We need a small camera crawler on wheels for drain and sewer surveys. We'd build about 200 a year and sell them through our dealers to contractors who can't get their bigger machines into house connections. It has to run in pipes from 120 mm bore up, weigh under 6 kg and be no longer than 500 mm, so it fits the drawer in the van. People lower it down a manhole by hand or on a hook.

It keeps our existing reel and control case: 48 V, 100 W at most at the crawler, and a six-way tether plug with an M20 x 1 coupling ring. I want at least 0.15 m/s on the level, and a 45 degree climb with 15 N of tether drag. The operator must be able to look square at the wall anywhere round the pipe, put a size on a crack, and see behind when backing out. When one gets stuck it's hauled out backwards with 490 N, and all of that can land on one side. It works in sewage, IP68 to 10 m of water, from -10 to 50 °C. Dealers do the repairs with hand tools, so the camera end and worn tyres must come off without opening the body.

Parts and assembly should come in around 3,000 euros, and I don't want much money tied up in tooling. We have our own mills, lathes, assembly benches and a pressure tank. Round us are the usual suppliers: foundries, sheet metal, gear cutting, heat treatment and grinding, plating, rubber and plastics moulding, 3D printing, wire and tube bending, and circuit board assembly.

# The design

**What the 120 mm pipe leaves**

The smallest bore sets the cross-section. I take a hull 67 mm wide with its deck 84 mm up, on 70 mm wheels, 110 mm across the wheel screws. In a 120 mm pipe the tyres' outer shoulders touch 47 mm from the centreline and 5 mm above the tread's lowest line. The pipe's axis is then 5 + √(60² - 47²) = 42 mm up. The tightest points are the screw heads on the wheels and on the handle, which clear the wall by 0.8 and 0.9 mm.

The hardest drive case is the climb: 5 kg x 9.81 x sin 45° + 15 N = 50 N. At a 35 mm wheel radius that is 1.74 N m, or 0.87 N m a side.

**Six wheels, two motors**

Four wheels on the same 160 mm wheelbase would leave 90 mm between the tyres, and a joint edge higher than the 10.5 mm ground clearance would reach the belly there. A third axle cuts the gap to 10 mm. Running the two sides at different speeds steers it.

A motor on each axle fails on width: a 26 mm gearmotor is 75 mm long and the hull is 67 mm wide. So each side has one motor and a gear train. Side by side, two motors need 52 mm, and the bay is 49 mm wide. One behind the other aft of the rear axle, at 97 mm each from mitre apex to encoder, they would push the length well past 500 mm. They therefore lie end to end along the hull, between its left and right gears, shafts facing the middle axle.

Each drives its middle axle through a 1:1 mitre pair. Two 52-tooth idlers link the three 30-tooth axle gears, module 1, and keep all the wheels turning the same way. At 55 rpm the crawler does π x 70 x 55 / 60 = 202 mm/s. The motors are rated at 2 N m, or 1.9 N m past the mitre gears, against the 0.87 needed.

**Keeping the mitre gears in mesh**

At 1.9 N m the mitre's mean radius of 10.6 mm gives 180 N at the teeth, but the gearhead is bought for 150 N at 10 mm from its face. The shaft's tip needs a second support, and a fixed bore would fight the gearhead's own bearings over any misalignment.

A bronze centre block therefore holds each tip in a bush that floats 0.2 mm a side in its seat. It sets in epoxy on the turning shaft after everything is screwed down. The same block carries the tips of both middle axles, in a bore reamed in place in the hull.

**Keeping 10 m of sewage out**

Ten metres of water is 1 bar. I fill the hull with dry nitrogen at 1 bar, so the pressures balance at depth and a leak shows on the pressure sensor inside. Only the six axles have moving seals. Each has two 3 bar lip seals back to back, one for the gas and one for the water. The axle, its gear and two 6800 bearings form a cartridge that pushes in from the flank.

Covers and end blocks seal on 1.5 mm O-ring cord. The lamp and rear camera panes are glass in an elastic polyurethane bed, because glass and aluminium expand differently between -10 and 50 °C. Screwed stainless bezels hold them against the gas.

**A camera that turns inside a still shell**

Turning the whole head outside would put another moving seal under water, working against a motor that gives only 0.1 N m at the roll axis. Instead the barrel and clear dome stand still and the camera rolls and tilts inside them, so the head needs only static seals.

Two identical 10 mm gearmotors do the work. Roll goes through 14:70 teeth, with a slip ring for endless turning: 0.025 N m x 5 = 0.125 N m before losses. Tilt goes through an idler to a 48-tooth gear, 110° each way: 0.025 x 48/14 = 0.086 N m before losses. The moving parts weigh an estimated 0.13 kg. Even 10 mm off the axis they need just 0.013 N m.

Two lasers 18.6 mm apart put a scale in the picture. The dome bends their beams outward, so they toe in by about 0.8°. The dome is 1.5 mm polycarbonate. One bar gives a hoop stress of about 2 MPa at its thinnest, under the rim's thread.

**Being hauled, lifted and dropped**

The tail block has two 3 mm tow ears with 7 mm holes. With 490 N on one ear, bearing stress is 490 / (7 x 2.25) = 31 MPa, against about 275 MPa yield for 6061-T6. If a single M3 tail screw took it all, it would see about 100 MPa.

The guard ahead of the dome takes an estimated 33 N at its tip when the crawler drives off a step. With a 125 mm lever and two legs of 4.5 x 2.5 mm, that is 440 MPa. Annealed 304 would stay bent, so the guard is 420, hardened to a spring temper. The handle folds flat onto the tail block and has a notch for the hook.

**Making 200 a year without much tooling**

Cast hull parts would need patterns, and every sealing face and bearing seat would still be machined. I mill the hull, covers and end blocks from 6061 and plate them with nickel. Round parts are turned, the handle and guard are laser-cut, and gear shields, ball cap and lamp lenses are printed. Only two parts get moulds: the tyre, at 1,200 a year, and the dome, which needs a polished optical surface. Motors, mitre gears, bearings, seals, cameras and connectors are bought.

**Leads and boards**

The tether socket takes the M20 x 1 ring. Two stacked boards sit above the hull's web, the lower one on a thermal pad. Leads run through windows in the hull's end walls, and printed shields and a clip keep them off the idlers. Inside the head, the ball's lead winds in a loose coil as it tilts.

**Assembly and service**

The centre block and both motor units go in from below, then the axle cartridges from the flanks. Next come nose, tail, guard and head, then boards and covers, and last the wheels and handle. One M4 set screw under the chin releases the head, which unplugs. One M4 screw releases a wheel; its disc then unscrews to free the tyre.

**Check against the brief**

- 120 mm bore: not shown. A true, clean pipe leaves about 0.8 mm before the tyres give under load. Their sink must be measured, and the wheel screws set deeper if they touch. The sprung arm called for below has 42 + 60 - 84 = 18 mm over the deck there, and as it presses the tyres harder, the clearance must be measured again with it. An offset joint at that size may stop it; to be tested.
- Length: met, 414 of 500 mm. Mass: met as drawn, 5.0 of 6 kg, which leaves just under 1 kg for the sprung arm and the riser called for below.
- Speed: met, 0.20 m/s, and 0.17 on the tyres' 60 mm shoulders in a 120 mm pipe, against 0.15.
- 45° climb with 15 N drag: missed. At 6 kg it takes 57 N x 35 mm / 2 = 1.0 N m a side of the rated 1.9, before seal and gear drag, still to be measured, but grip falls short. At a friction of 0.7, a wide pipe allows atan 0.7 = 35° with no drag at all. The wedging in a 120 mm pipe gives about 48°, again without drag. Before release the crawler needs a sprung arm that bears on the pipe's roof, gives way when the crawler is hauled back, and loads the tyres with at least (6 x 9.81 x sin 45° + 15) / 0.4 - 6 x 9.81 x cos 45° = 100 N more, taking the full 6 kg and an assumed friction of 0.4 on slime, still to be measured. The buyer must say up to what bore the climb has to hold, as that sets the arm's reach, mass and cost.
- 48 V, 100 W: motor limits of 2 x 1.6 A x 24 V plus 12 V x 0.7 A make 85 W, leaving 15 W for converter losses; to be tested.
- Tether plug: six ways and M20 x 1 agree, but the buyer must still give its pin layout and signals.
- Lowering by hand or hook: to be tested, with a 3 g snatch on the handle.
- View square to the wall all round: missed. Endless roll and 110° of tilt serve a 120 mm pipe, but the guard's legs hide a strip of wall about 48° either side of straight down, and must slant past the lens so that driving on uncovers it. Wide pipes are missed too. The head's height is fixed, so in a 300 mm pipe it looks from about 100 mm below the centre and sees the side walls up to asin(100 / 150) = 42° off square. Before release it needs a riser that plugs in between nose and head, as high as the buyer's widest bore asks. The model still lacks the slanted legs, the riser and the sprung arm.
- Crack sizing: to be tested, aiming at ±0.3 mm between the dots.
- View behind: met, with a rear camera and lamp.
- 490 N on one side: met, 31 MPa in the ear, against 275, and about 100 MPa in a screw, against 450 if bought as A2-70.
- IP68 to 10 m, and -10 to 50 °C: to be tested.
- Dealer repairs: met for tyres and head. The head comes off with one key and no cover opened, but its 3.5 mm gas way leads into the hull. The nitrogen must be let down first and the hull refilled after, and a bottle and regulator would go beyond hand tools. So each dealer gets a hand pump for the fill valve, with a drying cartridge and a 1 bar relief valve, and refills with dry air instead. Hull and head hold less than 0.5 l of gas, so 1 bar takes at most 0.5 l of outside air, or 5 strokes of 100 cm³.
- Cost: not costed. Milling instead of casting, only two moulded parts and bought drives serve it. Before release, parts and assembly must be priced against the 3,000 euros.

Some weak spots stay open. A new drive motor needs a new bush set in epoxy, and the buyer must say if dealers do that. Centre block and hull stay a matched pair. Lifted by its handle, the crawler hangs nose up with the arms against the front tyres; its pivots must move back over the centre of mass, and up to clear the middle tyres. There is no brake beyond shorting the motor windings, which needs the supply that the stop button cuts, so relays must short them with the power off.

design.py (build123d, millimetres) builds the pieces and their assembly, and ends with product, the parts list, where each made piece names the folder of its shop programs. Its other words: bodies: what moves as one, the first standing still; joins: how the copies of a body hold; joints: a tree, each at 0 in the pose drawn; stops: copies that meet at the end of a range; couples: gears, screws, belts and cables; rolls: how it runs on the floor; cables: drawn only; order: each copy with the way it comes from, and how far; show: about six seconds of the product at work; along: threaded on before the wire is fixed; yearly: how many are made in a year; spec: the ratings, loads, sizes and flows of such a product; drives: what moves each axis; tools: tool points with their payload. Part 1 of 4:

FILE: design.py
"""Six-wheeled pipe inspection crawler for bores of 120 mm and up. X forward, Y left, Z up; millimetres and degrees."""
from functools import cache
from math import acos, asin, atan2, cos, degrees, hypot, pi, radians, sin, sqrt, tan

from build123d import *


def polar(r, angle):
    return r * cos(radians(angle)), r * sin(radians(angle))


SIDES = (-1, 1)
FORWARD, BACK, LEFT, RIGHT, UP, DOWN = (1, 0, 0), (-1, 0, 0), (0, 1, 0), (0, -1, 0), (0, 0, 1), (0, 0, -1)

# ---- Threads and seals
PITCHES = {1.6: 0.35, 2: 0.4, 2.5: 0.45, 3: 0.5, 4: 0.7, 5: 0.8}
CLEAR = {1.6: 1.8, 2: 2.4, 2.5: 2.9, 3: 3.4, 4: 4.5, 5: 5.5}
HEAD_ROOM = 6  # counterbore or groove for an M3 cap screw
THREAD_DEEP, THREAD_SHORT, PIVOT_THREAD, GUARD_THREAD = 7, 6.3, 6.2, 8.8  # depths
SUNK_HEADS = {2: 4.48, 3: 6.72}
PRESS, SLIP, SLIDE, GLUE_GAP = 0.02, 0.03, 0.04, 0.1  # on the diameter: pressed, pushed in by hand, sealed spigots, glued
CORD, GROOVE_W, GROOVE_H = 1.5, 2, 1.15  # O-ring cord and its groove
PLATING = 0.06  # on the diameter: the body's seats are plated too, and are cut that much oversize; the web's underside is masked

# ---- Body
WHEEL_D, WHEEL_PITCH = 70, 80
AXLE_Z = WHEEL_D / 2
AXLES_X = (-WHEEL_PITCH, 0, WHEEL_PITCH)
HALF_W, HULL_END = 33.5, 104
BELLY_Z, SEAM_Z, LID_Z, DECK_Z = 10.5, 16, 75.5, 84
BEVEL, DECK_BLEND, FLANK_BLEND, SEAM_BEVEL, GROOVE_BEVEL = 10, 8, 5, 0.4, 0.7
BAY_END, BAY_W, BAY_R, WEB_Z, WEB_TOP = 98.5, 24.5, 5.5, 53.5, 59.5  # gear bay and the web over it
LANE_X, LANE_W, LANE_TOP = (8, 72), 13, 72.5  # slots for the idlers
REAR_ROOM_X, ROOM_TOP, ROOM_R = (-94, -38), 65, 6.5  # cable room
SHIELD_T, SHIELD_Y, SHIELD_FOOT_Y, SHIELD_GAP = 1, 17, 11.2, 0.2  # the two covers that shut those slots off from the boards
CLIP_X, PAD_T, PAD_W = -57, 1.75, 10.5  # the clip that keeps the rear leads off the idlers; the thermal pad, unsqueezed
HATCH_X, HATCH_W = (-41.5, 82.5), 21  # opening under the top cover
WINDOW_W, FRONT_WINDOW, REAR_WINDOW = 19, (80, 37), (-93, 30)  # cable windows in the end walls: inner x, sill z
LID_X, LID_SEAT, LID_POCKET_W, LID_POCKET_TOP = (-51, 92), 77.6, 19.5, 81
LID_SCREWS_X, LID_SCREW_Y = (-47.5, 1, 47.5, 88.5), 27
LID_SCREWS = [(x, s * LID_SCREW_Y) for s in SIDES for x in LID_SCREWS_X] + [(LID_SCREWS_X[0], 0), (LID_SCREWS_X[-1], 0)]
SEAL_LAND = 1.8  # from an opening to the middle of its O-ring
EDGE_SCREW_Y, BELLY_SEAT, BELLY_RELIEF = 30, 13.7, 1
BELLY_SCREWS = [(x, s * EDGE_SCREW_Y) for s in SIDES for x in (-99, -57, -21, 44, 99)]
DRIER_X, DRIER_W, DRIER_T = (52, 94), 14, 6  # two desiccant packs under the motors come away with the bottom cover
HOUSING_SEAT, LEAD_IN, MOUNT_SEAT, COVER_GAP = 11, 0.5, 3.2, 0.15
POSTS_X, POST_Y, POST_D, BOARD_Z = (-12, 54), 7, 7, 61  # bosses under the boards
BOARD_POSTS = [(x, s * POST_Y) for x in POSTS_X for s in SIDES]

# ---- Nose and tail blocks; points are (y, z)
FLANGE_T, END_BEVEL, TOP_SCREW_Z = 3, 4, 80.5
SIDE_SCREWS = [(s * EDGE_SCREW_Y, z) for s in SIDES for z in (49, 68.5)]
NOSE_SCREWS = SIDE_SCREWS + [(s * 11.5, TOP_SCREW_Z) for s in SIDES]
TAIL_GROOVES = SIDE_SCREWS + [(y, TOP_SCREW_Z) for y in (-23, 0, 23)]
TAIL_LOW_SCREWS = [(s * 26.5, 27.5) for s in SIDES]
TAIL_SCREWS = TAIL_GROOVES + TAIL_LOW_SCREWS
NOSE_X, CHIN_X, CHIN_Z, CHIN_ANGLE = 135, 108.5, 21, 30
NOSE_ROOM_X, NOSE_ROOM_W, NOSE_ROOM_Z, END_SEAL_LAND = 114, 21.5, (32.5, 74), 2.8
HEAD_Z = 46
# Each pane lies in a bed of elastic polyurethane, 0.6 or more thick round its edge, and a screwed bezel holds it against the hull's gas
PANE_T, BEZEL_L, LAMP_PITCH, REAR_PITCH, BEZEL_NOSE, BEZEL_CONE, BEZEL_SLOT = 2, 3, 0.5, 0.75, 0.5, 1, (1.5, 0.7)  # the threads, and two slots for the ring key
PANE_STEP, PANE_PLAY, UNIT_PLAY = 0.5, 0.3, 0.2  # the step that centres a pane; on the diameter before plating: round a pane there, and round a lamp or camera
PANE_DEPTH = BEZEL_L + PANE_T
bezel_tap = lambda pitch: PANE_DEPTH - PANE_STEP - 1.5 * pitch
LAMPS, LAMP_MOUTH, LAMP_EYE = [(s * 20, 72) for s in SIDES], 13, 10
LAMP_PANE_D, LAMP_PANE_X, LAMP_D, LAMP_L = 11, NOSE_X - PANE_DEPTH, 9, 8
LAMP_WAYS, LAMP_WAY_D, LAMP_WAY_L, END_PLAY = [(s * 18.3, 70.3) for s in SIDES], 5, 9, 0.5  # each passes its lamp's plug
GUARD_SCREWS = [(s * 26, 57.5) for s in SIDES]
TOOL_HOLES, TOOL_MOUTH = [(s * 18.5, 49.5) for s in SIDES], 4.4  # M3
TAIL_X, RECESS_X, BROW_Z, EAR_T, EAR_TOP, EAR_HEEL, EAR_CORNER, EAR_BEVEL = -134, -122, 55.5, 3, 46, 18.5, 2, 2
TOW_HOLE, TOW_D, TOW_MOUTH = (-126.5, 28.5), 7, 8.5
TAIL_ROOM_X, TAIL_ROOM_W, TAIL_ROOM_Z = -115.5, 19.5, (26, 71.5)
REAR_CAMERA, REAR_LAMP, REAR_MOUTH, REAR_EYE, REAR_PANE_D, REAR_PANE_X = (15.5, 66.5), (-15.5, 66.5), 20, 16.5, 18, TAIL_X + PANE_DEPTH
REAR_UNIT_D, REAR_UNIT_L, REAR_WAY_D = 14, 12, 6
SOCKET, SOCKET_THREAD, SOCKET_HOLE, VALVE, VALVE_THREAD, VALVE_DEPTH, FINE_PITCH = (0, 40), 14, 14.2, (-22, 42.5), 8, 11, 1

# ---- Wheel drive
MODULE, AXLE_TEETH, IDLER_TEETH, BACKLASH = 1, 30, 52, 0.08
IDLER_X = WHEEL_PITCH / 2
IDLER_Z = AXLE_Z + sqrt((MODULE * (AXLE_TEETH + IDLER_TEETH) / 2) ** 2 - IDLER_X ** 2)
GEAR_Y, GEAR_W, IDLER_HUB_D, IDLER_HUB_L = 18.5, 5, 20, 1
MITRE_MODULE, MITRE_TEETH, MITRE_FACE, MITRE_BACK, MITRE_HEEL, MITRE_FRONT = 1.25, 20, 5.5, 16, 14.2, 9.4  # back, heel and front from the cone's apex
MITRE_BOSS_D, MITRE_HUB_D, MITRE_HUB_END, MITRE_SCREW = 16, 12, 19.7, 16.8
MOTOR_Y = GEAR_Y - MITRE_BACK
MOTOR_D, MOTOR_L, MOTOR_X, MOTOR_PILOT, MOTOR_SHAFT, MOTOR_SHAFT_L, MOTOR_PCD = 26, 75, 22, 13, 6, 18.5, 20
MOUNT_X, MOUNT_W, MOUNT_BOTTOM, MOTOR_BORE = (19, 47), 16.8, 20, 26.4
MOUNT_SCREWS, MOUNT_DOWELS, DOWEL_D = [(23.5, 7.5), (33, -7.5)], [(23.5, -7.5), (33, 7.5)], 3
MOTOR_SCREWS = [(-MOTOR_Y + u, AXLE_Z + v) for u, v in (polar(MOTOR_PCD / 2, a) for a in range(45, 360, 90))]
# The bronze centre block carries the tips of both middle axles and, in bushes, of both motor shafts, so that every mitre gear runs between two bearings.
# Its axle bore is reamed in place in the plated hull, through bushes in both cartridge seats; the two are marked as a pair
BLOCK_X, BLOCK_Y, BLOCK_BOTTOM, BLOCK_BORE, BLOCK_LEAD_IN = 7.2, 9.7, 28, 6.03, 0.3
BLOCK_SCREWS, BLOCK_DOWELS = [(4 * s, 6 * s) for s in SIDES], [(4 * s, -6 * s) for s in SIDES]
# Each bush floats in a wide seat, in slow epoxy, and sets on its motor's greased, turning shaft once mounts and block are screwed down: the shaft alone locates it
BUSH_D, BUSH_BORE, BUSH_L = 8, 6.1, 4  # the bore leaves room for the gearbox's run-out
BUSH_SEAT_D, BUSH_SEAT_L, TIP_ROOM_D, TIP_ROOM_L = 8.4, 3.3, 6.5, 4.5  # the seat, and the room behind it that the shaft's tip never touches
STUB_D, IDLER_BEARING_D, BEARING_W, STUB_SHOULDER, IDLER_SHOULDER = 8, 16, 5, 10.5, 14  # bearing 688
AXLE_D, BEARING_D, RING_SHOULDER, RACE_SHOULDER, SPACER_D, SPACER_T = 10, 19, 12.6, 17, 13, 1  # bearing 6800, in pairs with a spacer between the inner rings
RING_GRIP, RING_PLAY, RACE_PLAY = 0.01, 0.01, 0.1  # an outer ring that is pressed, N7; one that slides in, H7; the end play of a pair
IDLER_BEARING_SEAT, BEARING_SEAT = IDLER_BEARING_D - RING_GRIP, BEARING_D + RING_PLAY
STUB_Y, STUB_END, STUB_THREAD, MOUNT_PIN_DEPTH = 17.3, 22.2, 5, 4  # seat of an idler's bearing

# ---- Axle cartridge and wheel; z runs outward from the hull's flank
GEAR_Z = GEAR_Y - HALF_W
HOUSING_D, HOUSING_FLANGE_D, HOUSING_FLATS, HOUSING_FLANGE_T, HOUSING_NOSE_D, HOUSING_PCD = 33, 47, 36, 2.5, 22.6, 38.5  # the flats clear the bottom cover and let grit out
HOUSING_Z, HOUSING_GROOVE_Z, SEAL_Z, SEAL_D, SEAL_W = -9.5, -5, 2.7, 20, 4
BEARINGS_Z, HOUSING_END = (HOUSING_Z, HOUSING_Z + BEARING_W + SPACER_T), SEAL_Z + 2 * SEAL_W
HOUSING_SCREWS = [(s * HOUSING_PCD / 2, 0) for s in SIDES]
CLIP_Z, CLIP_GROOVE_D, CLIP_GROOVE_W = BEARINGS_Z[1] + BEARING_W, 9.6, 1.1  # DIN 471
TRACK_D, TRACK_END = 9.95, 10.3  # the seals' track; the bearings pass over it without touching
HEX_FLATS, HEX_CORNERS, HEX_Z, AXLE_END, AXLE_THREAD, AXLE_THREAD_L = 8, 9, 11.1, 16.5, 4, 8.5  # hexagons drive the wheel and the mitre gear
APEX_Z = GEAR_Z - MITRE_BACK
JOURNAL_D, JOURNAL_Z, MITRE_CLIP_D, MITRE_CLIP_W = 5.96, (APEX_Z - 2, APEX_Z + MITRE_FRONT), 5.7, 0.8  # the middle axle's tip, and its groove to DIN 471
KEY_W, KEY_L, KEY_SEAT, KEYWAY_TOP, KEY_Z = 2, 10, 1.8, 4, 2.5  # DIN 6885 on the motor's shaft, z from its face
WHEEL_Z = 1
TYRE_W, TYRE_BORE, TREAD_W, SHOULDER_D, LUGS, LUG_GAP, LUG_ROOT_D = 12.5, 51, 7.5, 60, 22, 3.8, 62
HUB_D, HUB_LAND_D, HUB_FLAT_D, RIM_FLANGE_T, HUB_BACK, HUB_LAND, HUB_TOP, HUB_SEAT = 54, 51, 24, 1.2, 12.5, 14, 18.5, 14.2
RIM_STEPS, RIM_BOSS_D, RIM_BOSS_END = [(49, 3.5), (38, 7), (24.6, 11.2)], 16, 16.2  # hollows (diameter, z)
TYRE_STRETCH, BEAD_GRIP = 1.2, 0.6  # the tyre is drawn as moulded: the rim stretches its bead and the disc squeezes it by a tenth
RIM_THREAD, RIM_HEAD_ROOM = 2.5, 5
RIM_SCREWS = [polar(22, 60 * k) for k in range(6)]
INNER_HOLES = [polar(14.5, 72 * k) for k in range(5)]
WHEEL_TURNS = (-88, -67, 115)

# ---- Handle and guard
PIVOT_X, PIVOT_Z, PIVOT_D, PIVOT_POST_D, POST_BORE, ARM_EYE_R, ARM_T = 52.5, 68, 7, 10, 5.1, 6, 2
BAR, BAR_Y, BAR_Z, BAR_END, LAP_X, CROOK_X, NOTCH_R, NOTCH_DEPTH = 6, 34.3, 78, 4.5, -23, 36, 4, 2
LAP_SCREWS_X, LAP_CORNER = (-18.5, -9, 0.5), 1
HANDLE_SWING = 125  # the eyes turn freely on their posts; the arms meet the front tyres at 110, and a 3 g snatch sinks them 2.4 into the tread, with 90 N each
ARM_Y = BAR_Y + BAR - ARM_T
BOW_X = TAIL_X + END_BEVEL + sqrt(BAR_Y ** 2 - (HALF_W - BEVEL + DECK_Z - BAR_Z) ** 2)  # the bow lies on the tail block's corners
GUARD_T, GUARD_BEND_R, GUARD_Z, GUARD_DROOP, GUARD_TIP = 2.5, 4, 22, 3.5, 262
YOKE_R, YOKE_Z, YOKE_EAR_R, YOKE_BLEND, LEG_Y, LOOP_Y, JOG_X = (13.5, 22.5), 51.5, 5.5, 8, (25.5, 30), (29, 33), (155, 162)

# ---- Camera head; z runs forward from the nose's face, x to the left, y up
NECK_D, NECK_FLANGE_D, NECK_FLANGE_T, NECK_BLEND, NECK_END, NECK_BORE = 20, 26, 4, 1.5, 23, 8
NECK_RECESS_D, NECK_SEAT = 29, -1  # round the flange, in the nose's face
SPIGOT_D, SPIGOT_L, TIP_D, NECK_TAIL, TIP_GROOVES, NECK_GROOVE = 16, 8.5, 14, -17.5, (-16, -13), 19.7  # the tip is slimmer, so that its O-rings pass the lock screw's hole
LOCK_Z, LOCK_THREAD, LOCK_L, LOCK_DIMPLE = -5.5, 4, 5, 4.6  # a set screw from under the chin holds the head
PLUG_D, PLUG_Z, CONTACT_D, CONTACT_L, CONTACT_R = 9, (-12.5, -5), 0.6, 3, 3  # the head's plug, bonded in the neck
GAS_WAY = 3.5  # through plug and socket: the head goes in without trapping air, and shares the hull's nitrogen, drier and pressure watch
HEAD_SOCKET_D, HEAD_SOCKET_T, HEAD_SOCKET_L, HEAD_SOCKET_SCREWS = 24, 2.5, 7, [(s * 15, 0) for s in SIDES]  # on the floor of the nose's room
NECK_PIN_L, NECK_PIN_DEPTH, NECK_PIN_ROOM, NECK_SCREW_HOLE = 8, 2.5, 7, 2.7  # the dowel enters before the contacts do
NECK_PIN, PIN_D, NECK_SCREWS = (0, 10.7), 2, [polar(6.5, a) for a in (90, 210, 330)]
BARREL_D, BARREL_Z, BARREL_STEP, BARREL_END, RING_D, RING_END = 49, 18.5, 51, 58, 47.5, 71
BARREL_FLOOR, BARREL_BORE, PLATE_Z, PLATE_T, PLATE_BORE = 25.5, 31, 45, 2.5, 44.2
RING_THREAD, RING_PITCH, THREAD_Z, RING_BORE = 45, 0.75, (49.5, 54), 41.6
SEAL_BORE, SEAL_MOUTH, SEAL_LEAD_IN, RING_GROOVE_Z, RING_GROOVE_D = 45.2, 46.3, 1.1, 55.2, 43.7  # the mouth is wider than the fitted O-ring
DOME_D, DOME_T, DOME_Z, BALL_Z, DOME_DRAFT = 45, 1.5, 63, 88, 0.01  # draft as a slope, for the mould
DOME_THREAD_END, THREAD_ROOM = 68, 45.3  # the dome's rim is screwed into the front ring; reliefs and the ring's mouth clear the threads
FINE_MODULE, FINE_BACKLASH, FINE_SHIFT, FINE_W = 0.4, 0.06, 0.25, 2.2
PINION_TEETH, ROLL_TEETH, TILT_TEETH = 14, 70, 48
MICRO_D, MICRO_L, MICRO_PILOT, MICRO_SHAFT, MICRO_FLAT, MICRO_HOLES, PINION_Z = 10, 24, 4, 2.5, 1, 3.75, 4.2  # camera gearmotors
MICRO_SEAT = 2.2  # wall under their screws' heads
ROLL_MOTOR = (0, -FINE_MODULE * (PINION_TEETH + ROLL_TEETH) / 2)
LEAD_WELL, WELL_D, WELL_Z = polar(-ROLL_MOTOR[1], 300), 10.4, 19.7  # the roll motor's well ends 1.6 behind it, and opens into a second one for its lead
BREATHER, BREATHER_D = polar(18, 308), 4  # lets the gas through the roll housing's plate
PLATE_SCREWS = [polar(18.8, a) for a in (0, 120, 240)]
BOSS_D, BOSS_Z, PLATE_TOP = 30, 33, PLATE_Z + PLATE_T
ROLL_MOTOR_Z = PLATE_TOP - MICRO_SEAT
ROLL_BEARINGS_Z = (PLATE_TOP - 2 * BEARING_W - SPACER_T, PLATE_TOP - BEARING_W)  # a pair of 6800, as on the axles
SPINDLE_Z, SPINDLE_BORE, ROLL_GEAR_W, PILOT_D, PILOT_L = 33.6, 7, 2.5, 8, 2
ROLL_GEAR_Z = PLATE_Z + PINION_Z
SLIP_D, SLIP_END, SLIP_ROTOR_D, SLIP_SCREWS = 6.5, 46, 3.5, [(s * 12.2, 0) for s in SIDES]
RELIEF_W, PLATE_THREAD, SLIP_THREAD, SWITCH_D, MAGNET_D, MAGNET_T = 1.5, 4.5, 5, 3, 3, 1
HOME_SWITCH, HOME_MAGNET, FORK_SCREWS = (0, 12.2), (0, 11), [polar(10.5, a) for a in (215, 270, 325)]

# ---- Fork and ball; from the ball's centre, in the crawler's axes
BALL_X = NOSE_X + BALL_Z
FORK_BACK = ROLL_GEAR_Z + ROLL_GEAR_W - BALL_Z
FORK_D, FORK_HUB_D, FORK_RELIEF, FORK_FRONT, FORK_WAY, FORK_SCREW_SUNK = 40.6, 26, 0.8, -23.1, 3, 0.2
PRONG_W, PRONG_T, PRONGS_Y, TILT_BEARING_D, TILT_PIN_D = 10, 3, (-18.4, 16.5), 7, 3  # bearing 683
TILT_HEAD_D, TILT_HEAD_T, TILT_PIN_L, TILT_THREAD_L, TILT_RELIEF, TILT_KEY = 4.2, 0.8, 4.3, 3, 0.7, 1.3  # the shoulder screws that are the pivots
TILT_MOTOR_Y, TILT_MOTOR_Z, TILT_MOTOR_BORE, PINION_ROOM, IDLER_SLOT_X, LEAD_SLOT_X = 9.9, 7.5, 10.3, 7.6, -29.5, (-20.5, -6.5)
TILT_LANE_Y = TILT_MOTOR_Y + PINION_Z
TILT_IDLER_X = -FINE_MODULE * TILT_TEETH
TILT_MOTOR_X = TILT_IDLER_X - sqrt((FINE_MODULE * (PINION_TEETH + TILT_TEETH) / 2) ** 2 - TILT_MOTOR_Z ** 2)
TILT_RANGE, STOP_R, STOP_L, TAPPING_PILOT, BOARD_THREAD = 110, 6.5, 6, 1.4, 4  # the gear's dowel stands out, and meets the far prong just past the range
BALL_D, BALL_FLATS, BALL_SPLIT = 39, (-15, 13.6), 9
BALL_ROOM_R, BALL_ROOM_W, BALL_ROOM_X, BALL_CORNER = 16.2, 11.7, 2, 2.1
MODULE_W, MODULE_X, MODULE_ROOM, CAMERA_PAD_T, MODULE_FLOOR = 9, (-4.5, 3.5), 9.5, 1, -5.3  # the camera's back presses a gap pad onto the ball, which spreads its heat
TAB_R, TAB_ANGLE, TAB_X, TAB_HOLE = (15, 16.05), 20, 4.5, 2.2  # the cap's two tabs
CAP_SCREW_X, CAP_SCREW_TOP = 7, 17.8
TILT_HUB_D, TILT_COLLAR_D, TILT_SEAT_L, IDLER_COLLAR_D, IDLER_COLLAR_L = 6, 10, 1.6, 5, 1.8
COIL_D, COIL_DEPTH, TILT_MAGNET_X, TILT_MAGNET_T = (6, 17), 2.2, -11.5, 2  # in the near flat: room for the lead's coil, and the home magnet
COIL_WIND, COIL_R = 585, (6.6, 4.5)  # degrees from the prong's slot to the ball's wall, and the radii of the 1 mm lead there, looking ahead
COIL_WAY = polar(5, 180 - COIL_WIND)
CHEEK_W, CHEEK_T, CHEEK_WAY_X = 20, 1.5, -20.5  # the near prong's wide inner face shuts the coil in; two leads pass through its root
SLEEVE_BORE, SLEEVE_L, SLEEVE_X, SLEEVE_Y = 1, 2, -13, BALL_FLATS[0] + COIL_DEPTH  # they grip that lead in the prong's slot and in the ball's wall
LENS_D, LENS_SEAT, LENS_MOUTH, LASER_Y, LASER_D, LASER_SEAT = 12, 17, 10, 9.3, 4, 14  # lasers
# The dome bends each beam outward, so the lasers toe in by as much, about the ball's centre. Each is aimed in a jig, through a dome, until the dots
# stand 18.6 +-0.3 apart at 100 and at 1000 mm, and is fixed there with UV adhesive; the closed head is measured again, and its controller keeps the figures
DOME_INDEX, LASER_MOUTH = 1.58, 2
ARC_R, ARC_ANGLE, ARC_X, BEAD_D, BEAD_ROWS = (11.3, 15.8), 45, 10.5, 2.2, ((40, 7, 12), (49, 8, 10.5))  # rows: angle off the lens, beads, step
LED_SCREW_Z, LED_BOARD_Z, LED_BOARD_R, HEAD_BOARD_SCREWS = 8.7, 6.5, 14.8, [(0, s * 16.2) for s in SIDES]

# ---- Boards
BOARD_T, BOARD_X, DRIVE_BOARD_W, CONTROL_BOARD_W, STANDOFF_L, BOARD_HOLE = 1.6, (-28, 70), 33, 38, 12, 3.2
CONTROL_Z = BOARD_Z + BOARD_T + STANDOFF_L
HEAD_BOARD_D, HEAD_BOARD_Y, HEAD_BOARD_T, SMALL_BOARD_T, SMALL_HOLE = 39, (-15, 11), 1, 0.8, 1.9
SIDE_BOARD_W, SIDE_BOARD_X, SIDE_BOARD_EYE, SIDE_BOARD_RING = 11, -21.5, 6, 8.6
PLUGS_Y = {"power": -8.7, "rear motor": 6.7, "front motor": -7, "ribbon": 8.5, "link": -13, "rear lamp": -4, "rear camera": 13, "head": -9.1, "right lamp": -2.7, "left lamp": 3.2}  # at the boards' ends


# ---------------------------------------------------------------- Features
def facing(point, normal):
    """The place of something whose Z axis stands along the normal."""
    return Plane(origin=point, z_dir=normal).location


def at_x(x, points):
    return [(x, *p) for p in points]


def at_z(z, points):
    return [(*p, z) for p in points]


def drilled(points, normal, d, depth):
    """Holes into the face that looks along the normal."""
    with Locations(*[facing(p, normal) for p in points]):
        Cylinder(d / 2, depth, align=(Align.CENTER, Align.CENTER, Align.MAX), mode=Mode.SUBTRACT)


def tapped(points, normal, d, depth):
    """Blind threads, drilled 1.6 pitches deeper."""
    drilled(points, normal, d, depth)
    drilled(points, normal, d - PITCHES[d], depth + 1.6 * PITCHES[d])


def reamed(points, normal, d, depth):
    """Blind, drilled half a millimetre deeper."""
    drilled(points, normal, d, depth)
    drilled(points, normal, round(d - 0.2, 1), depth + 0.55)


def countersunk(points, normal, d):
    with Locations(*[facing(p, normal) for p in points]):
        Cone(0, d / 2, d / 2, align=(Align.CENTER, Align.CENTER, Align.MAX), mode=Mode.SUBTRACT)


def turned(outline, mode=Mode.ADD):
    """An outline of (diameter, z), revolved about Z. A third number is the radius of an arc that ends there, + clockwise."""
    with BuildSketch(Plane.XZ, mode=Mode.PRIVATE) as section:
        with BuildLine():
            for (d0, z0, *_), (d1, z1, *arc) in zip(outline, outline[1:] + outline[:1]):
                RadiusArc((d0 / 2, z0), (d1 / 2, z1), *arc) if arc else Line((d0 / 2, z0), (d1 / 2, z1))
        make_face()
    revolve(section.sketch, Axis.Z, mode=mode)


def grooved(root, outer, z, width):
    turned([(root, z), (outer, z), (outer, z + width), (root, z + width)], Mode.SUBTRACT)


def raised(sketch, plane, low, high, mode=Mode.ADD):
    """A sketch on the plane, extruded between two levels along the plane's normal."""
    extrude(plane.offset(low) * sketch, high - low, dir=plane.z_dir, mode=mode)


def pocket(us, vs, r):
    with BuildSketch(mode=Mode.PRIVATE) as s:
        with Locations((sum(us) / 2, sum(vs) / 2)):
            RectangleRounded(abs(us[1] - us[0]), abs(vs[1] - vs[0]), r) if r else Rectangle(abs(us[1] - us[0]), abs(vs[1] - vs[0]))
    return s.sketch


def circle(d, centre=(0, 0)):
    with BuildSketch(mode=Mode.PRIVATE) as s:
        with Locations(centre):
            Circle(d / 2)
    return s.sketch


def slot(a, b, width):
    with BuildSketch(mode=Mode.PRIVATE) as s:
        with Locations(((a[0] + b[0]) / 2, (a[1] + b[1]) / 2)):
            SlotCenterToCenter(hypot(b[0] - a[0], b[1] - a[1]), width, rotation=degrees(atan2(b[1] - a[1], b[0] - a[0])))
    return s.sketch


def diamond(reach, centre):
    """Bevels the square corner that it is centred on."""
    with BuildSketch(mode=Mode.PRIVATE) as s:
        with Locations(centre):
            RegularPolygon(reach, 4)
    return s.sketch


def flatted(d, flat):
    """A circle with a flat toward +X."""
    return circle(d) - pocket((flat, d), (-d, d), 0)


def grown(loop, by):
    (u0, u1), (v0, v1), r = loop
    return (u0 - by, u1 + by), (v0 - by, v1 + by), r + by


def seal_groove(loop):
    return pocket(*grown(loop, GROOVE_W / 2)) - pocket(*grown(loop, -GROOVE_W / 2))


def teeth(module, count, backlash, shift=0):
    """Involute spur teeth, 20 degrees, the first one on +X."""
    pitch, angle = module * count / 2, radians(20)
    base, tip, root = pitch * cos(angle), pitch + module * (1 + shift), pitch - module * (1.25 - shift)
    involute = lambda a: tan(a) - a
    half = lambda r: degrees((pi / 2 + 2 * shift * tan(angle) - backlash / module) / count + involute(angle) - involute(acos(min(base / r, 1))))
    foot = max(base, root)
    flank = [foot, (2 * foot + tip) / 3, tip]
    with BuildSketch(mode=Mode.PRIVATE) as s:
        with BuildLine():
            edges = []
            for a in (360 * k / count for k in range(count)):
                for side in SIDES:
                    edges.append(Edge.make_three_point_arc(*[polar(r, a + side * half(r)) for r in flank]))
                    if foot > root:
                        edges.append(Edge.make_line(polar(root, a + side * half(foot)), polar(foot, a + side * half(foot))))
                edges.append(Edge.make_three_point_arc(*[polar(tip, a + k * half(tip)) for k in (-1, 0, 1)]))
                edges.append(Edge.make_three_point_arc(*[polar(root, a + t) for t in (half(foot), 180 / count, 360 / count - half(foot))]))
            add(edges)
        make_face()
    return s.sketch


def meshed(turn, count, other, toward):
    """The turn of a gear of `other` teeth that lies in direction `toward` from one that has `count` teeth and that turn."""
    return toward + 180 + (180 - count * (turn - toward)) / other


def hexagon(flats):
    with BuildSketch(mode=Mode.PRIVATE) as s:
        RegularPolygon(flats / 2, 6, major_radius=False)
    return s.sketch


def sector(radii, middle, half):
    with BuildSketch(mode=Mode.PRIVATE) as s:
        with BuildLine():
            arcs = [ThreePointArc(*[polar(r, middle + k * half) for k in (-1, 0, 1)]) for r in radii]
            for end in (0, 1):
                Line(arcs[0] @ end, arcs[1] @ end)
        make_face()
    return s.sketch


tip_d = lambda module, count, shift=0: module * (count + 2 + 2 * shift)
ACROSS = Plane(origin=(0, 0, 0), x_dir=(1, 0, 0), z_dir=(0, -1, 0))  # sketch in (x, z); levels are -y


# ---------------------------------------------------------------- Body
BAY = ((-BAY_END, BAY_END), (-BAY_W, BAY_W), BAY_R)
HATCH = (HATCH_X, (-HATCH_W, HATCH_W), BAY_R)
NOSE_ROOM = ((-NOSE_ROOM_W, NOSE_ROOM_W), NOSE_ROOM_Z, BAY_R)
TAIL_ROOM = ((-TAIL_ROOM_W, TAIL_ROOM_W), TAIL_ROOM_Z, BAY_R)
REAR_ROOM = (REAR_ROOM_X, (-BAY_W, BAY_W), ROOM_R)
LID_POCKET = grown(HATCH, LID_POCKET_W - HATCH_W)
BELLY_LOOP, LID_LOOP = grown(BAY, SEAL_LAND), grown(HATCH, SEAL_LAND)
NOSE_LOOP, TAIL_LOOP = grown(NOSE_ROOM, END_SEAL_LAND), grown(TAIL_ROOM, END_SEAL_LAND)
LANES = [[(e * x, s * (BAY_W - LANE_W / 2)) for x in (LANE_X[0] + LANE_W / 2, LANE_X[1] - LANE_W / 2)] for e in SIDES for s in SIDES]
both_ends = lambda points: points + [(-x, -y) for x, y in points]
flank = lambda side, points: [(x, side * HALF_W, z) for x, z in points]
AXLES = [(x, AXLE_Z) for x in AXLES_X]
FLANGE_SCREWS = [(x + u, AXLE_Z + v) for x in AXLES_X for u, v in HOUSING_SCREWS]
WEB_SCREWS, WEB_DOWELS = both_ends(MOUNT_SCREWS) + BLOCK_SCREWS, both_ends(MOUNT_DOWELS) + BLOCK_DOWELS


def body_section(bottom):
    """Hull, top cover and end blocks share one section, in (y, z)."""
    with BuildSketch(mode=Mode.PRIVATE) as s:
        half = [(HALF_W, bottom), (HALF_W, DECK_Z - BEVEL), (HALF_W - BEVEL, DECK_Z)]
        Polygon(*half, *[(-y, z) for y, z in half[::-1]], align=None)
        fillet(s.vertices().group_by(Axis.Y)[1], FLANK_BLEND)
        fillet(s.vertices().group_by(Axis.Y)[-1], DECK_BLEND)
    return s.sketch


def end_window(sill):
    return pocket((-WINDOW_W, WINDOW_W), (sill, ROOM_TOP), ROOM_R)


def groove_mouth(y, z):
    """Where a screw's groove opens, and the way that it looks."""
    return ((y, DECK_Z), 90) if z == TOP_SCREW_Z else ((HALF_W, z), 0) if y > 0 else ((-HALF_W, z), 180)


def screw_groove(y, z):
    """The open groove that takes a screw of an end block, its lips bevelled."""
    mouth, way = groove_mouth(y, z)
    depth = HEAD_ROOM / 2 + GROOVE_BEVEL
    with BuildSketch(mode=Mode.PRIVATE) as s:
        add(slot((y, z), mouth, HEAD_ROOM))
        with Locations(Location(mouth, way)):
            Polygon((-depth, 0), (depth, -2 * depth), (depth, 2 * depth), align=None)
    return s.sketch


def upper_edges(part, end):
    return part.faces().sort_by(Axis.X)[end].edges().sort_by(Axis.Z)[1:]


def bevelled_block(length):
    """An end block along +X from the hull's end face, its edges bevelled."""
    with BuildPart(mode=Mode.PRIVATE) as block:
        raised(body_section(BELLY_Z), Plane.YZ, 0, length)
        chamfer(upper_edges(block, -1), END_BEVEL)
        chamfer(upper_edges(block, 0), SEAM_BEVEL)
    return block.part


def make_hull():
    with BuildPart() as hull:
        raised(body_section(SEAM_Z), Plane.YZ, -HULL_END, HULL_END)
        chamfer(upper_edges(hull, 0) + upper_edges(hull, -1), SEAM_BEVEL)
        raised(pocket(LID_X, (-HALF_W, HALF_W), 0), Plane.XY, LID_Z, DECK_Z, Mode.SUBTRACT)
        raised(pocket(*HATCH) - [circle(POST_D, p) for p in BOARD_POSTS], Plane.XY, WEB_TOP, BOARD_Z, Mode.SUBTRACT)
        raised(pocket(*HATCH), Plane.XY, BOARD_Z, LID_Z, Mode.SUBTRACT)
        raised(pocket(*BAY), Plane.XY, SEAM_Z, WEB_Z, Mode.SUBTRACT)
        raised(pocket(*REAR_ROOM), Plane.XY, WEB_Z, ROOM_TOP, Mode.SUBTRACT)
        for ends in LANES:
            raised(slot(*ends, LANE_W), Plane.XY, WEB_Z, LANE_TOP, Mode.SUBTRACT)
        raised(end_window(FRONT_WINDOW[1]), Plane.YZ, FRONT_WINDOW[0], HULL_END, Mode.SUBTRACT)
        raised(end_window(REAR_WINDOW[1]), Plane.YZ, -HULL_END, REAR_WINDOW[0], Mode.SUBTRACT)
        for side in SIDES:
            drilled(flank(side, AXLES), (0, side, 0), HOUSING_D + PLATING, HOUSING_SEAT)
            countersunk(flank(side, AXLES), (0, side, 0), HOUSING_D + PLATING + 2 * LEAD_IN)
            tapped(flank(side, FLANGE_SCREWS), (0, side, 0), 3, THREAD_SHORT)
            tapped(flank(side, [(PIVOT_X, PIVOT_Z)]), (0, side, 0), 5, PIVOT_THREAD)
        tapped(at_z(LID_Z, LID_SCREWS), UP, 3, THREAD_DEEP)
        tapped(at_z(SEAM_Z, BELLY_SCREWS), DOWN, 3, THREAD_DEEP)
        tapped(at_x(HULL_END, NOSE_SCREWS), FORWARD, 3, THREAD_SHORT)
        tapped(at_x(-HULL_END, TAIL_SCREWS), BACK, 3, THREAD_SHORT)
        drilled(at_z(BOARD_Z, BOARD_POSTS), UP, 3, BOARD_Z - WEB_Z)
        drilled(at_z(WEB_TOP, WEB_DOWELS), UP, DOWEL_D + SLIP, WEB_TOP - WEB_Z)
        drilled(at_z(WEB_TOP, WEB_SCREWS), UP, CLEAR[3], WEB_TOP - WEB_Z)
        drilled(at_z(WEB_TOP, WEB_SCREWS), UP, HEAD_ROOM, MOUNT_SEAT)
    return hull.part


def make_gear_shield():
    with BuildPart() as shield:
        outline = pocket(*grown(HATCH, -SHIELD_GAP))
        raised(outline & pocket(HATCH_X, (SHIELD_FOOT_Y, SHIELD_Y), 0), Plane.XY, WEB_TOP, WEB_TOP + SHIELD_T)
        raised(outline & pocket(HATCH_X, (SHIELD_Y, SHIELD_Y + SHIELD_T), 0), Plane.XY, WEB_TOP, LANE_TOP)
        raised(outline & pocket(HATCH_X, (SHIELD_Y, HATCH_W), 0), Plane.XY, LANE_TOP, LANE_TOP + SHIELD_T)
    return shield.part


LID_ENDS = (LID_X[0] + COVER_GAP, LID_X[1] - COVER_GAP)
LID_NOTCHES = [[(x, y), (x + 10 * e, y)] for (x, y), e in zip(LID_SCREWS[-2:], SIDES)]
BELLY_NOTCHES = [[(x, y), (x, y * 1.3)] for x, y in BELLY_SCREWS]


def make_top_cover():
    with BuildPart() as cover:
        raised(body_section(SEAM_Z), Plane.YZ, *LID_ENDS)
        split(bisect_by=Plane.XY.offset(LID_Z), keep=Keep.TOP)
        raised(pocket(*LID_POCKET), Plane.XY, LID_Z, LID_POCKET_TOP, Mode.SUBTRACT)
        raised(seal_groove(LID_LOOP), Plane.XY, LID_Z, LID_Z + GROOVE_H, Mode.SUBTRACT)
        drilled(at_z(DECK_Z, LID_SCREWS), UP, CLEAR[3], DECK_Z - LID_Z)
        drilled(at_z(DECK_Z, LID_SCREWS[:-2]), UP, HEAD_ROOM, DECK_Z - LID_SEAT)
        for ends in LID_NOTCHES:
            raised(slot(*ends, HEAD_ROOM), Plane.XY, LID_SEAT, DECK_Z, Mode.SUBTRACT)
    return cover.part


def make_bottom_cover():
    with BuildPart() as cover:
        raised(pocket((COVER_GAP - HULL_END, HULL_END - COVER_GAP), (-HALF_W, HALF_W), 0), Plane.XY, BELLY_Z, SEAM_Z)
        raised(pocket(*grown(BAY, -END_PLAY)), Plane.XY, SEAM_Z - BELLY_RELIEF, SEAM_Z, Mode.SUBTRACT)
        raised(seal_groove(BELLY_LOOP), Plane.XY, SEAM_Z - GROOVE_H, SEAM_Z, Mode.SUBTRACT)
        drilled(at_z(SEAM_Z, BELLY_SCREWS), UP, CLEAR[3], SEAM_Z - BELLY_Z)
        for ends in BELLY_NOTCHES:
            raised(slot(*ends, HEAD_ROOM), Plane.XY, BELLY_Z, BELLY_SEAT, Mode.SUBTRACT)
    return cover.part


NOSE_SEAT, TAIL_SEAT = HULL_END + FLANGE_T, -HULL_END - FLANGE_T
NECK_AXIS, NECK_PIN_HOLE = [(0, HEAD_Z)], [(NECK_PIN[0], HEAD_Z + NECK_PIN[1])]
SPIGOT_SEAT, TIP_SEAT, SPIGOT_DEPTH = SPIGOT_D + PLATING, TIP_D + PLATING, SPIGOT_L + 0.3
HEAD_SOCKET_HOLES, LOCK_HOLE = [(y, HEAD_Z + z) for y, z in HEAD_SOCKET_SCREWS], [(NOSE_X + LOCK_Z, 0)]


def window_seats(points, normal, mouth, pitch, pane, unit_d, unit_l):
    """The bezel's thread, the room for the sealant, the step that centres the pane, and the seat of the lamp or camera behind it."""
    drilled(points, normal, mouth, bezel_tap(pitch))
    drilled(points, normal, mouth - pitch, PANE_DEPTH - PANE_STEP)
    drilled(points, normal, pane + PANE_PLAY, PANE_DEPTH)
    drilled(points, normal, unit_d + UNIT_PLAY, PANE_DEPTH + unit_l + END_PLAY)


def make_nose_block():
    with BuildPart() as nose:
        add(Pos(HULL_END, 0, 0) * bevelled_block(NOSE_X - HULL_END))
        with BuildSketch(Plane.XZ):
            Polygon((CHIN_X, 0), (NOSE_X, 0), (NOSE_X, CHIN_Z + (NOSE_X - CHIN_X) * tan(radians(CHIN_ANGLE))), (CHIN_X, CHIN_Z), align=None)
        extrude(amount=HALF_W, both=True, mode=Mode.SUBTRACT)
        for point in NOSE_SCREWS:
            raised(screw_groove(*point), Plane.YZ, NOSE_SEAT, NOSE_X, Mode.SUBTRACT)
        drilled(at_x(NOSE_SEAT, NOSE_SCREWS), FORWARD, CLEAR[3], FLANGE_T)
        raised(pocket(*NOSE_ROOM), Plane.YZ, HULL_END, NOSE_ROOM_X, Mode.SUBTRACT)
        raised(seal_groove(NOSE_LOOP), Plane.YZ, HULL_END, HULL_END + GROOVE_H, Mode.SUBTRACT)
        drilled(at_x(NOSE_X, NECK_AXIS), FORWARD, NECK_RECESS_D, -NECK_SEAT)
        drilled(at_x(NOSE_X, NECK_AXIS), FORWARD, SPIGOT_SEAT, SPIGOT_DEPTH)
        drilled(at_x(NOSE_X, NECK_AXIS), FORWARD, TIP_SEAT, NOSE_X - NOSE_ROOM_X)
        countersunk(at_x(NOSE_X + NECK_SEAT, NECK_AXIS), FORWARD, SPIGOT_SEAT + 2 * LEAD_IN)
        countersunk(at_x(NOSE_X - SPIGOT_DEPTH, NECK_AXIS), FORWARD, TIP_SEAT + 2 * LEAD_IN)
        drilled(at_z(HEAD_Z, LOCK_HOLE), UP, LOCK_THREAD, HEAD_Z - CHIN_Z)
        tapped(at_x(NOSE_ROOM_X, HEAD_SOCKET_HOLES), BACK, 3, THREAD_SHORT)
        drilled(at_x(NOSE_X, NECK_PIN_HOLE), FORWARD, PIN_D + 0.1, NECK_PIN_ROOM)
        window_seats(at_x(NOSE_X, LAMPS), FORWARD, LAMP_MOUTH, LAMP_PITCH, LAMP_PANE_D, LAMP_D, LAMP_L)
        drilled(at_x(NOSE_ROOM_X, LAMP_WAYS), BACK, LAMP_WAY_D, LAMP_WAY_L)
        tapped(at_x(NOSE_X, GUARD_SCREWS), FORWARD, 5, GUARD_THREAD)
        tapped(at_x(NOSE_X, TOOL_HOLES), FORWARD, 3, THREAD_SHORT)
        countersunk(at_x(NOSE_X, TOOL_HOLES), FORWARD, TOOL_MOUTH)
    return nose.part


def tail_recess():
    """Between the tow ears and under the brow, in (y, z)."""
    return pocket((-HALF_W - 10, HALF_W + 10), (EAR_TOP, BROW_Z), 0) + pocket((EAR_T - HALF_W, HALF_W - EAR_T), (0, BROW_Z), 0)


def make_tail_block():
    with BuildPart() as tail:
        add(Pos(-HULL_END, 0, 0) * Rot(0, 0, 180) * bevelled_block(-TAIL_X - HULL_END))
        raised(pocket((-HALF_W, HALF_W), (BELLY_Z, EAR_TOP), 0), Plane.YZ, TAIL_X, RECESS_X)
        raised(tail_recess(), Plane.YZ, TAIL_X, RECESS_X, Mode.SUBTRACT)
        with BuildSketch(Plane.XZ):
            Polygon((TAIL_X, BELLY_Z), (RECESS_X, BELLY_Z), (TAIL_X, EAR_HEEL), align=None)
            Polygon((TAIL_X, EAR_TOP - EAR_CORNER), (TAIL_X + EAR_CORNER, EAR_TOP), (TAIL_X, EAR_TOP), align=None)
            with Locations(TOW_HOLE):
                Circle(TOW_D / 2)
        extrude(amount=HALF_W, both=True, mode=Mode.SUBTRACT)
        for side in SIDES:
            countersunk(flank(side, [TOW_HOLE]), (0, side, 0), TOW_MOUTH)
            raised(diamond(EAR_BEVEL, (side * HALF_W, EAR_TOP)), Plane.YZ, TAIL_X, RECESS_X, Mode.SUBTRACT)
            raised(diamond(EAR_BEVEL, (TAIL_X, side * HALF_W)), Plane.XY, BELLY_Z, EAR_TOP, Mode.SUBTRACT)
        for point in TAIL_GROOVES:
            raised(screw_groove(*point), Plane.YZ, TAIL_X, TAIL_SEAT, Mode.SUBTRACT)
        drilled(at_x(RECESS_X, TAIL_LOW_SCREWS), BACK, HEAD_ROOM, TAIL_SEAT - RECESS_X)
        drilled(at_x(TAIL_SEAT, TAIL_SCREWS), BACK, CLEAR[3], FLANGE_T)
        raised(pocket(*TAIL_ROOM), Plane.YZ, TAIL_ROOM_X, -HULL_END, Mode.SUBTRACT)
        raised(seal_groove(TAIL_LOOP), Plane.YZ, -HULL_END - GROOVE_H, -HULL_END, Mode.SUBTRACT)
        eyes = [REAR_CAMERA, REAR_LAMP]
        window_seats(at_x(TAIL_X, eyes), BACK, REAR_MOUTH, REAR_PITCH, REAR_PANE_D, REAR_UNIT_D, REAR_UNIT_L)
        drilled(at_x(TAIL_X, eyes), BACK, REAR_WAY_D, TAIL_ROOM_X - TAIL_X)
        drilled(at_x(RECESS_X, [SOCKET]), BACK, SOCKET_HOLE, TAIL_ROOM_X - RECESS_X)
        drilled(at_x(RECESS_X, [VALVE]), BACK, VALVE_THREAD, THREAD_DEEP)
        drilled(at_x(RECESS_X, [VALVE]), BACK, VALVE_THREAD - FINE_PITCH, VALVE_DEPTH)
    return tail.part


def bezel_outside(mouth):
    """Its face is on z = 0."""
    return [(mouth - 0.4, 0), (mouth, -0.2), (mouth, BEZEL_NOSE - BEZEL_L), (mouth - 2 * BEZEL_NOSE, -BEZEL_L)]


def bezel_inside(eye):
    return [(eye, -BEZEL_L), (eye, -BEZEL_CONE), (eye + 2 * BEZEL_CONE, 0)]


def bezel(mouth, eye):
    with BuildPart() as ring:
        turned(bezel_outside(mouth) + bezel_inside(eye))
        raised(slot((-mouth, 0), (mouth, 0), BEZEL_SLOT[0]), Plane.XY, -BEZEL_SLOT[1], 0, Mode.SUBTRACT)
    return ring.part


def make_lamp_bezel():
    return bezel(LAMP_MOUTH, LAMP_EYE)


def make_rear_bezel():
    return bezel(REAR_MOUTH, REAR_EYE)

# ---------------------------------------------------------------- Wheel drive
def make_motor_mount():
    with BuildPart() as mount:
        raised(pocket((-MOUNT_W, MOUNT_W), (MOUNT_BOTTOM, WEB_Z), 0), Plane.YZ, *MOUNT_X)
        with Locations((IDLER_X, 0, IDLER_Z)):
            Cylinder(STUB_SHOULDER / 2, 2 * STUB_Y, rotation=(90, 0, 0))
            Cylinder(STUB_D / 2, 2 * STUB_END, rotation=(90, 0, 0))
            Cylinder(STUB_THREAD / 2, 2 * STUB_END, rotation=(90, 0, 0), mode=Mode.SUBTRACT)
        drilled([(MOUNT_X[1], -MOTOR_Y, AXLE_Z)], FORWARD, MOTOR_BORE, MOUNT_X[1] - MOTOR_X)
        drilled([(MOTOR_X, -MOTOR_Y, AXLE_Z)], FORWARD, MOTOR_PILOT, MOTOR_X - MOUNT_X[0])
        drilled(at_x(MOTOR_X, MOTOR_SCREWS), FORWARD, CLEAR[3], MOTOR_X - MOUNT_X[0])
        tapped(at_z(WEB_Z, MOUNT_SCREWS), UP, 3, THREAD_DEEP)
        reamed(at_z(WEB_Z, MOUNT_DOWELS), UP, DOWEL_D - PRESS, MOUNT_PIN_DEPTH)
    return mount.part


def make_centre_block():
    with BuildPart() as block:
        raised(pocket((-BLOCK_X, BLOCK_X), (-BLOCK_Y, BLOCK_Y), 0), Plane.XY, BLOCK_BOTTOM, WEB_Z)
        drilled([(0, BLOCK_Y, AXLE_Z)], LEFT, BLOCK_BORE, 2 * BLOCK_Y)
        for side in SIDES:
            motor = [(side * BLOCK_X, -side * MOTOR_Y, AXLE_Z)]
            drilled(motor, (side, 0, 0), BUSH_SEAT_D, BUSH_SEAT_L)
            drilled(motor, (side, 0, 0), TIP_ROOM_D, TIP_ROOM_L)
            countersunk(motor, (side, 0, 0), BUSH_SEAT_D + 2 * BLOCK_LEAD_IN)
            countersunk([(0, side * BLOCK_Y, AXLE_Z)], (0, side, 0), BLOCK_BORE + 2 * BLOCK_LEAD_IN)
        tapped(at_z(WEB_Z, BLOCK_SCREWS), UP, 3, THREAD_DEEP)
        reamed(at_z(WEB_Z, BLOCK_DOWELS), UP, DOWEL_D - PRESS, MOUNT_PIN_DEPTH)
    return block.part


BUSH_OUTSIDE = [(BUSH_D - 2 * BLOCK_LEAD_IN, 0), (BUSH_D, BLOCK_LEAD_IN), (BUSH_D, BUSH_L)]
BUSH_INSIDE = [(BUSH_BORE + 2 * BLOCK_LEAD_IN, BUSH_L), (BUSH_BORE, BUSH_L - BLOCK_LEAD_IN), (BUSH_BORE, 0)]


def make_shaft_bush():
    """Its foot, on the seat's floor, is on z = 0."""
    with BuildPart() as bush:
        turned(BUSH_OUTSIDE + BUSH_INSIDE)
    return bush.part


def bearing_seats(first, second):
    """Two sliding seats, and the shoulder between them."""
    low, high = first + BEARING_W, second - RACE_PLAY
    return [(BEARING_SEAT, low), (RACE_SHOULDER, low), (RACE_SHOULDER, high), (BEARING_SEAT, high)]


HOUSING_OUTSIDE = [(HOUSING_NOSE_D - 0.6, HOUSING_END), (HOUSING_NOSE_D, HOUSING_END - 0.3), (HOUSING_NOSE_D, HOUSING_FLANGE_T), (HOUSING_FLANGE_D, HOUSING_FLANGE_T),
                   (HOUSING_FLANGE_D, 0), (HOUSING_D - SLIP, 0), (HOUSING_D - SLIP, HOUSING_Z + 1), (HOUSING_D - 1.2, HOUSING_Z)]
HOUSING_INSIDE = [(BEARING_D + 0.6, HOUSING_Z), (BEARING_SEAT, HOUSING_Z + 0.3), *bearing_seats(*BEARINGS_Z), (BEARING_SEAT, SEAL_Z - 0.2), (BEARING_D + 0.4, SEAL_Z), (SEAL_D, SEAL_Z),
                  (SEAL_D, HOUSING_END - 0.7), (SEAL_D + 0.6, HOUSING_END)]
HOUSING_GROOVE_D = HOUSING_D - 2 * GROOVE_H


def make_bearing_housing():
    with BuildPart() as housing:
        turned(HOUSING_OUTSIDE + HOUSING_INSIDE)
        grooved(HOUSING_GROOVE_D, HOUSING_D, HOUSING_GROOVE_Z, GROOVE_W)
        raised(pocket((-HOUSING_D, HOUSING_D), (-HOUSING_FLATS / 2, HOUSING_FLATS / 2), 0), Plane.XY, HOUSING_Z, HOUSING_END, Mode.INTERSECT)
        drilled(at_z(HOUSING_FLANGE_T, HOUSING_SCREWS), UP, CLEAR[3], HOUSING_FLANGE_T)
        countersunk(at_z(HOUSING_FLANGE_T, HOUSING_SCREWS), UP, SUNK_HEADS[3])
    return housing.part


# An axle is one piece with its gear; everything else goes on from the wheel's end, or from the journal
AXLE_OUTSIDE = [(HEX_CORNERS - 1.6, AXLE_END), (HEX_CORNERS, AXLE_END - 0.8), (HEX_CORNERS, HEX_Z), (TRACK_D, TRACK_END), (TRACK_D, CLIP_Z), (AXLE_D, CLIP_Z), (AXLE_D, HOUSING_Z),
                (RING_SHOULDER, HOUSING_Z), (RING_SHOULDER, GEAR_Z + GEAR_W)]
JOURNAL_OUTSIDE = [(JOURNAL_D - 1, JOURNAL_Z[0]), (JOURNAL_D, JOURNAL_Z[0] + 0.5), (JOURNAL_D, JOURNAL_Z[1]), (HEX_CORNERS - 1.2, JOURNAL_Z[1]), (HEX_CORNERS, JOURNAL_Z[1] + 0.6), (HEX_CORNERS, GEAR_Z)]
MITRE_CLIP_Z = JOURNAL_Z[1] - MITRE_CLIP_W


def hex_flats(low, high):
    raised(circle(RING_SHOULDER) - hexagon(HEX_FLATS - SLIP), Plane.XY, low, high, Mode.SUBTRACT)


def make_end_axle():
    with BuildPart() as axle:
        turned([(0, AXLE_END), *AXLE_OUTSIDE, (0, GEAR_Z + GEAR_W)])
        grooved(CLIP_GROOVE_D, AXLE_D + 1, CLIP_Z, CLIP_GROOVE_W)
        hex_flats(HEX_Z, AXLE_END)
        tapped([(0, 0, AXLE_END)], UP, AXLE_THREAD, AXLE_THREAD_L)
        raised(teeth(MODULE, AXLE_TEETH, BACKLASH), Plane.XY, GEAR_Z, GEAR_Z + GEAR_W)
    return axle.part


def make_middle_axle():
    with BuildPart() as axle:
        turned([(0, JOURNAL_Z[0]), *JOURNAL_OUTSIDE, (0, GEAR_Z)])
        grooved(MITRE_CLIP_D, JOURNAL_D + 1, MITRE_CLIP_Z, MITRE_CLIP_W)
        hex_flats(JOURNAL_Z[1], GEAR_Z)
        add(make_end_axle())
    return axle.part


IDLER_SEAT = STUB_Y + BEARING_W - GEAR_Y


def make_idler_gear():
    with BuildPart() as gear:
        raised(teeth(MODULE, IDLER_TEETH, BACKLASH), Plane.XY, 0, GEAR_W)
        raised(circle(IDLER_HUB_D), Plane.XY, -IDLER_HUB_L, 0)
        hub = [(0, 0, -IDLER_HUB_L)]
        drilled(hub, DOWN, IDLER_BEARING_SEAT, IDLER_HUB_L + IDLER_SEAT)
        drilled(hub, DOWN, IDLER_SHOULDER, IDLER_HUB_L + GEAR_W)
        countersunk(hub, DOWN, IDLER_BEARING_D + 0.6)
    return gear.part


RIM_OUTSIDE = [(RIM_BOSS_D - 0.8, RIM_BOSS_END), (RIM_BOSS_D - SLIDE, RIM_BOSS_END - 0.4), (RIM_BOSS_D - SLIDE, HUB_BACK), (TYRE_BORE - 1, HUB_BACK), (TYRE_BORE, HUB_BACK - 0.5),
               (TYRE_BORE, WHEEL_Z + RIM_FLANGE_T), (HUB_D, WHEEL_Z + RIM_FLANGE_T), (HUB_D, WHEEL_Z)]
RIM_HOLLOW = [p for (d, z), low in zip(RIM_STEPS, [WHEEL_Z] + [z for _, z in RIM_STEPS]) for p in ((d, low), (d, z))]
RIM_INSIDE = RIM_HOLLOW + [(HEX_CORNERS + 0.4, RIM_STEPS[-1][1]), (HEX_FLATS - 0.1, RIM_STEPS[-1][1] + 0.5), (HEX_FLATS - 0.1, RIM_BOSS_END)]


def make_wheel_rim():
    with BuildPart() as rim:
        turned(RIM_OUTSIDE + RIM_INSIDE)
        raised(hexagon(HEX_FLATS), Plane.XY, WHEEL_Z, RIM_BOSS_END, Mode.SUBTRACT)
        drilled(at_z(HUB_BACK, RIM_SCREWS + INNER_HOLES), UP, RIM_THREAD, HUB_BACK - WHEEL_Z - 2)
    return rim.part


HUB_OUTSIDE = [(HUB_FLAT_D, HUB_TOP), (HUB_LAND_D, HUB_LAND), (HUB_D, HUB_LAND), (HUB_D, HUB_BACK)]
HUB_INSIDE = [(RIM_BOSS_D + 0.6, HUB_BACK), (RIM_BOSS_D, HUB_BACK + 0.3), (RIM_BOSS_D, AXLE_END), (CLEAR[4], AXLE_END), (CLEAR[4], HUB_TOP)]


def make_hub_disc():
    with BuildPart() as disc:
        turned(HUB_OUTSIDE + HUB_INSIDE)
        drilled(at_z(HUB_TOP, RIM_SCREWS + INNER_HOLES), UP, RIM_HEAD_ROOM, HUB_TOP - HUB_SEAT)
        drilled(at_z(HUB_TOP, RIM_SCREWS + INNER_HOLES), UP, CLEAR[RIM_THREAD], HUB_TOP - HUB_BACK)
    return disc.part


def make_tyre():
    with BuildPart() as tyre:
        low, high, bore, recess = WHEEL_Z, WHEEL_Z + TYRE_W, TYRE_BORE - TYRE_STRETCH, HUB_D - TYRE_STRETCH
        bead = (low + RIM_FLANGE_T - BEAD_GRIP, HUB_BACK + BEAD_GRIP)
        turned([(bore, bead[0]), (recess, bead[0]), (recess, low), (WHEEL_D - 1.5, low), (WHEEL_D, low + 0.75), (WHEEL_D, low + TREAD_W),
                (SHOULDER_D, high), (recess, high), (recess, bead[1]), (bore, bead[1])])
        with BuildSketch():
            with PolarLocations(LUG_ROOT_D / 2 + 5, LUGS):
                RectangleRounded(10, LUG_GAP, 1)
        extrude(amount=high, mode=Mode.SUBTRACT)
    return tyre.part


# ---------------------------------------------------------------- Handle and guard
def handle_bar_outline():
    with BuildSketch(mode=Mode.PRIVATE) as s:
        add(slot((BOW_X, 0), (BAR_END, 0), 2 * (BAR_Y + BAR)) - slot((BOW_X, 0), (BAR_END, 0), 2 * BAR_Y))
        add(pocket((BAR_END, 100), (-50, 50), 0), mode=Mode.SUBTRACT)
        for side in SIDES:
            add(pocket((LAP_X, BAR_END), (side * ARM_Y, side * 50), 0), mode=Mode.SUBTRACT)
        with Locations((BOW_X - BAR_Y - NOTCH_DEPTH + NOTCH_R, 0)):
            Circle(NOTCH_R, mode=Mode.SUBTRACT)
    return s.sketch


lap_screws = lambda y: [(x, y, BAR_Z + BAR / 2) for x in LAP_SCREWS_X]


def make_handle_bar():
    with BuildPart() as bar:
        raised(handle_bar_outline(), Plane.XY, BAR_Z, BAR_Z + BAR)
        for side in SIDES:
            drilled(lap_screws(side * ARM_Y), (0, side, 0), 2.5, BAR - ARM_T)
    return bar.part


def handle_arm_outline():
    """From the pivot, in (x, z)."""
    crook, low, high = CROOK_X - PIVOT_X, BAR_Z - PIVOT_Z, BAR_Z + BAR - PIVOT_Z
    outer, inner = (crook ** 2 + high ** 2 - ARM_EYE_R ** 2) / (2 * (high - ARM_EYE_R)), (crook ** 2 + low ** 2 - ARM_EYE_R ** 2) / (2 * (low + ARM_EYE_R))
    front, back = polar(ARM_EYE_R, degrees(atan2(outer - high, -crook))), polar(ARM_EYE_R, degrees(atan2(low - inner, crook)))
    end = LAP_X + 0.3 - PIVOT_X
    with BuildSketch(mode=Mode.PRIVATE) as s:
        with BuildLine():
            Polyline((crook, low), (end, low), (end, high), (crook, high))
            TangentArc((crook, high), front, tangent=(1, 0))
            ThreePointArc(front, (0, -ARM_EYE_R), back)
            TangentArc((crook, low), back, tangent=(1, 0))
        make_face()
        chamfer(s.vertices().group_by(Axis.X)[0], LAP_CORNER)
    return s.sketch


ARM_HOLES = [(x - PIVOT_X, BAR_Z + BAR / 2 - PIVOT_Z) for x in LAP_SCREWS_X]


def make_handle_arm():
    with BuildPart() as arm:
        raised(handle_arm_outline(), Plane.XY, 0, ARM_T)
        drilled([(0, 0, ARM_T)], UP, PIVOT_D, ARM_T)
        drilled(at_z(ARM_T, ARM_HOLES), UP, CLEAR[2.5], ARM_T)
    return arm.part


POST_SHOULDER, POST_END = ARM_Y - HALF_W - 0.3, ARM_Y + ARM_T - HALF_W + 0.2
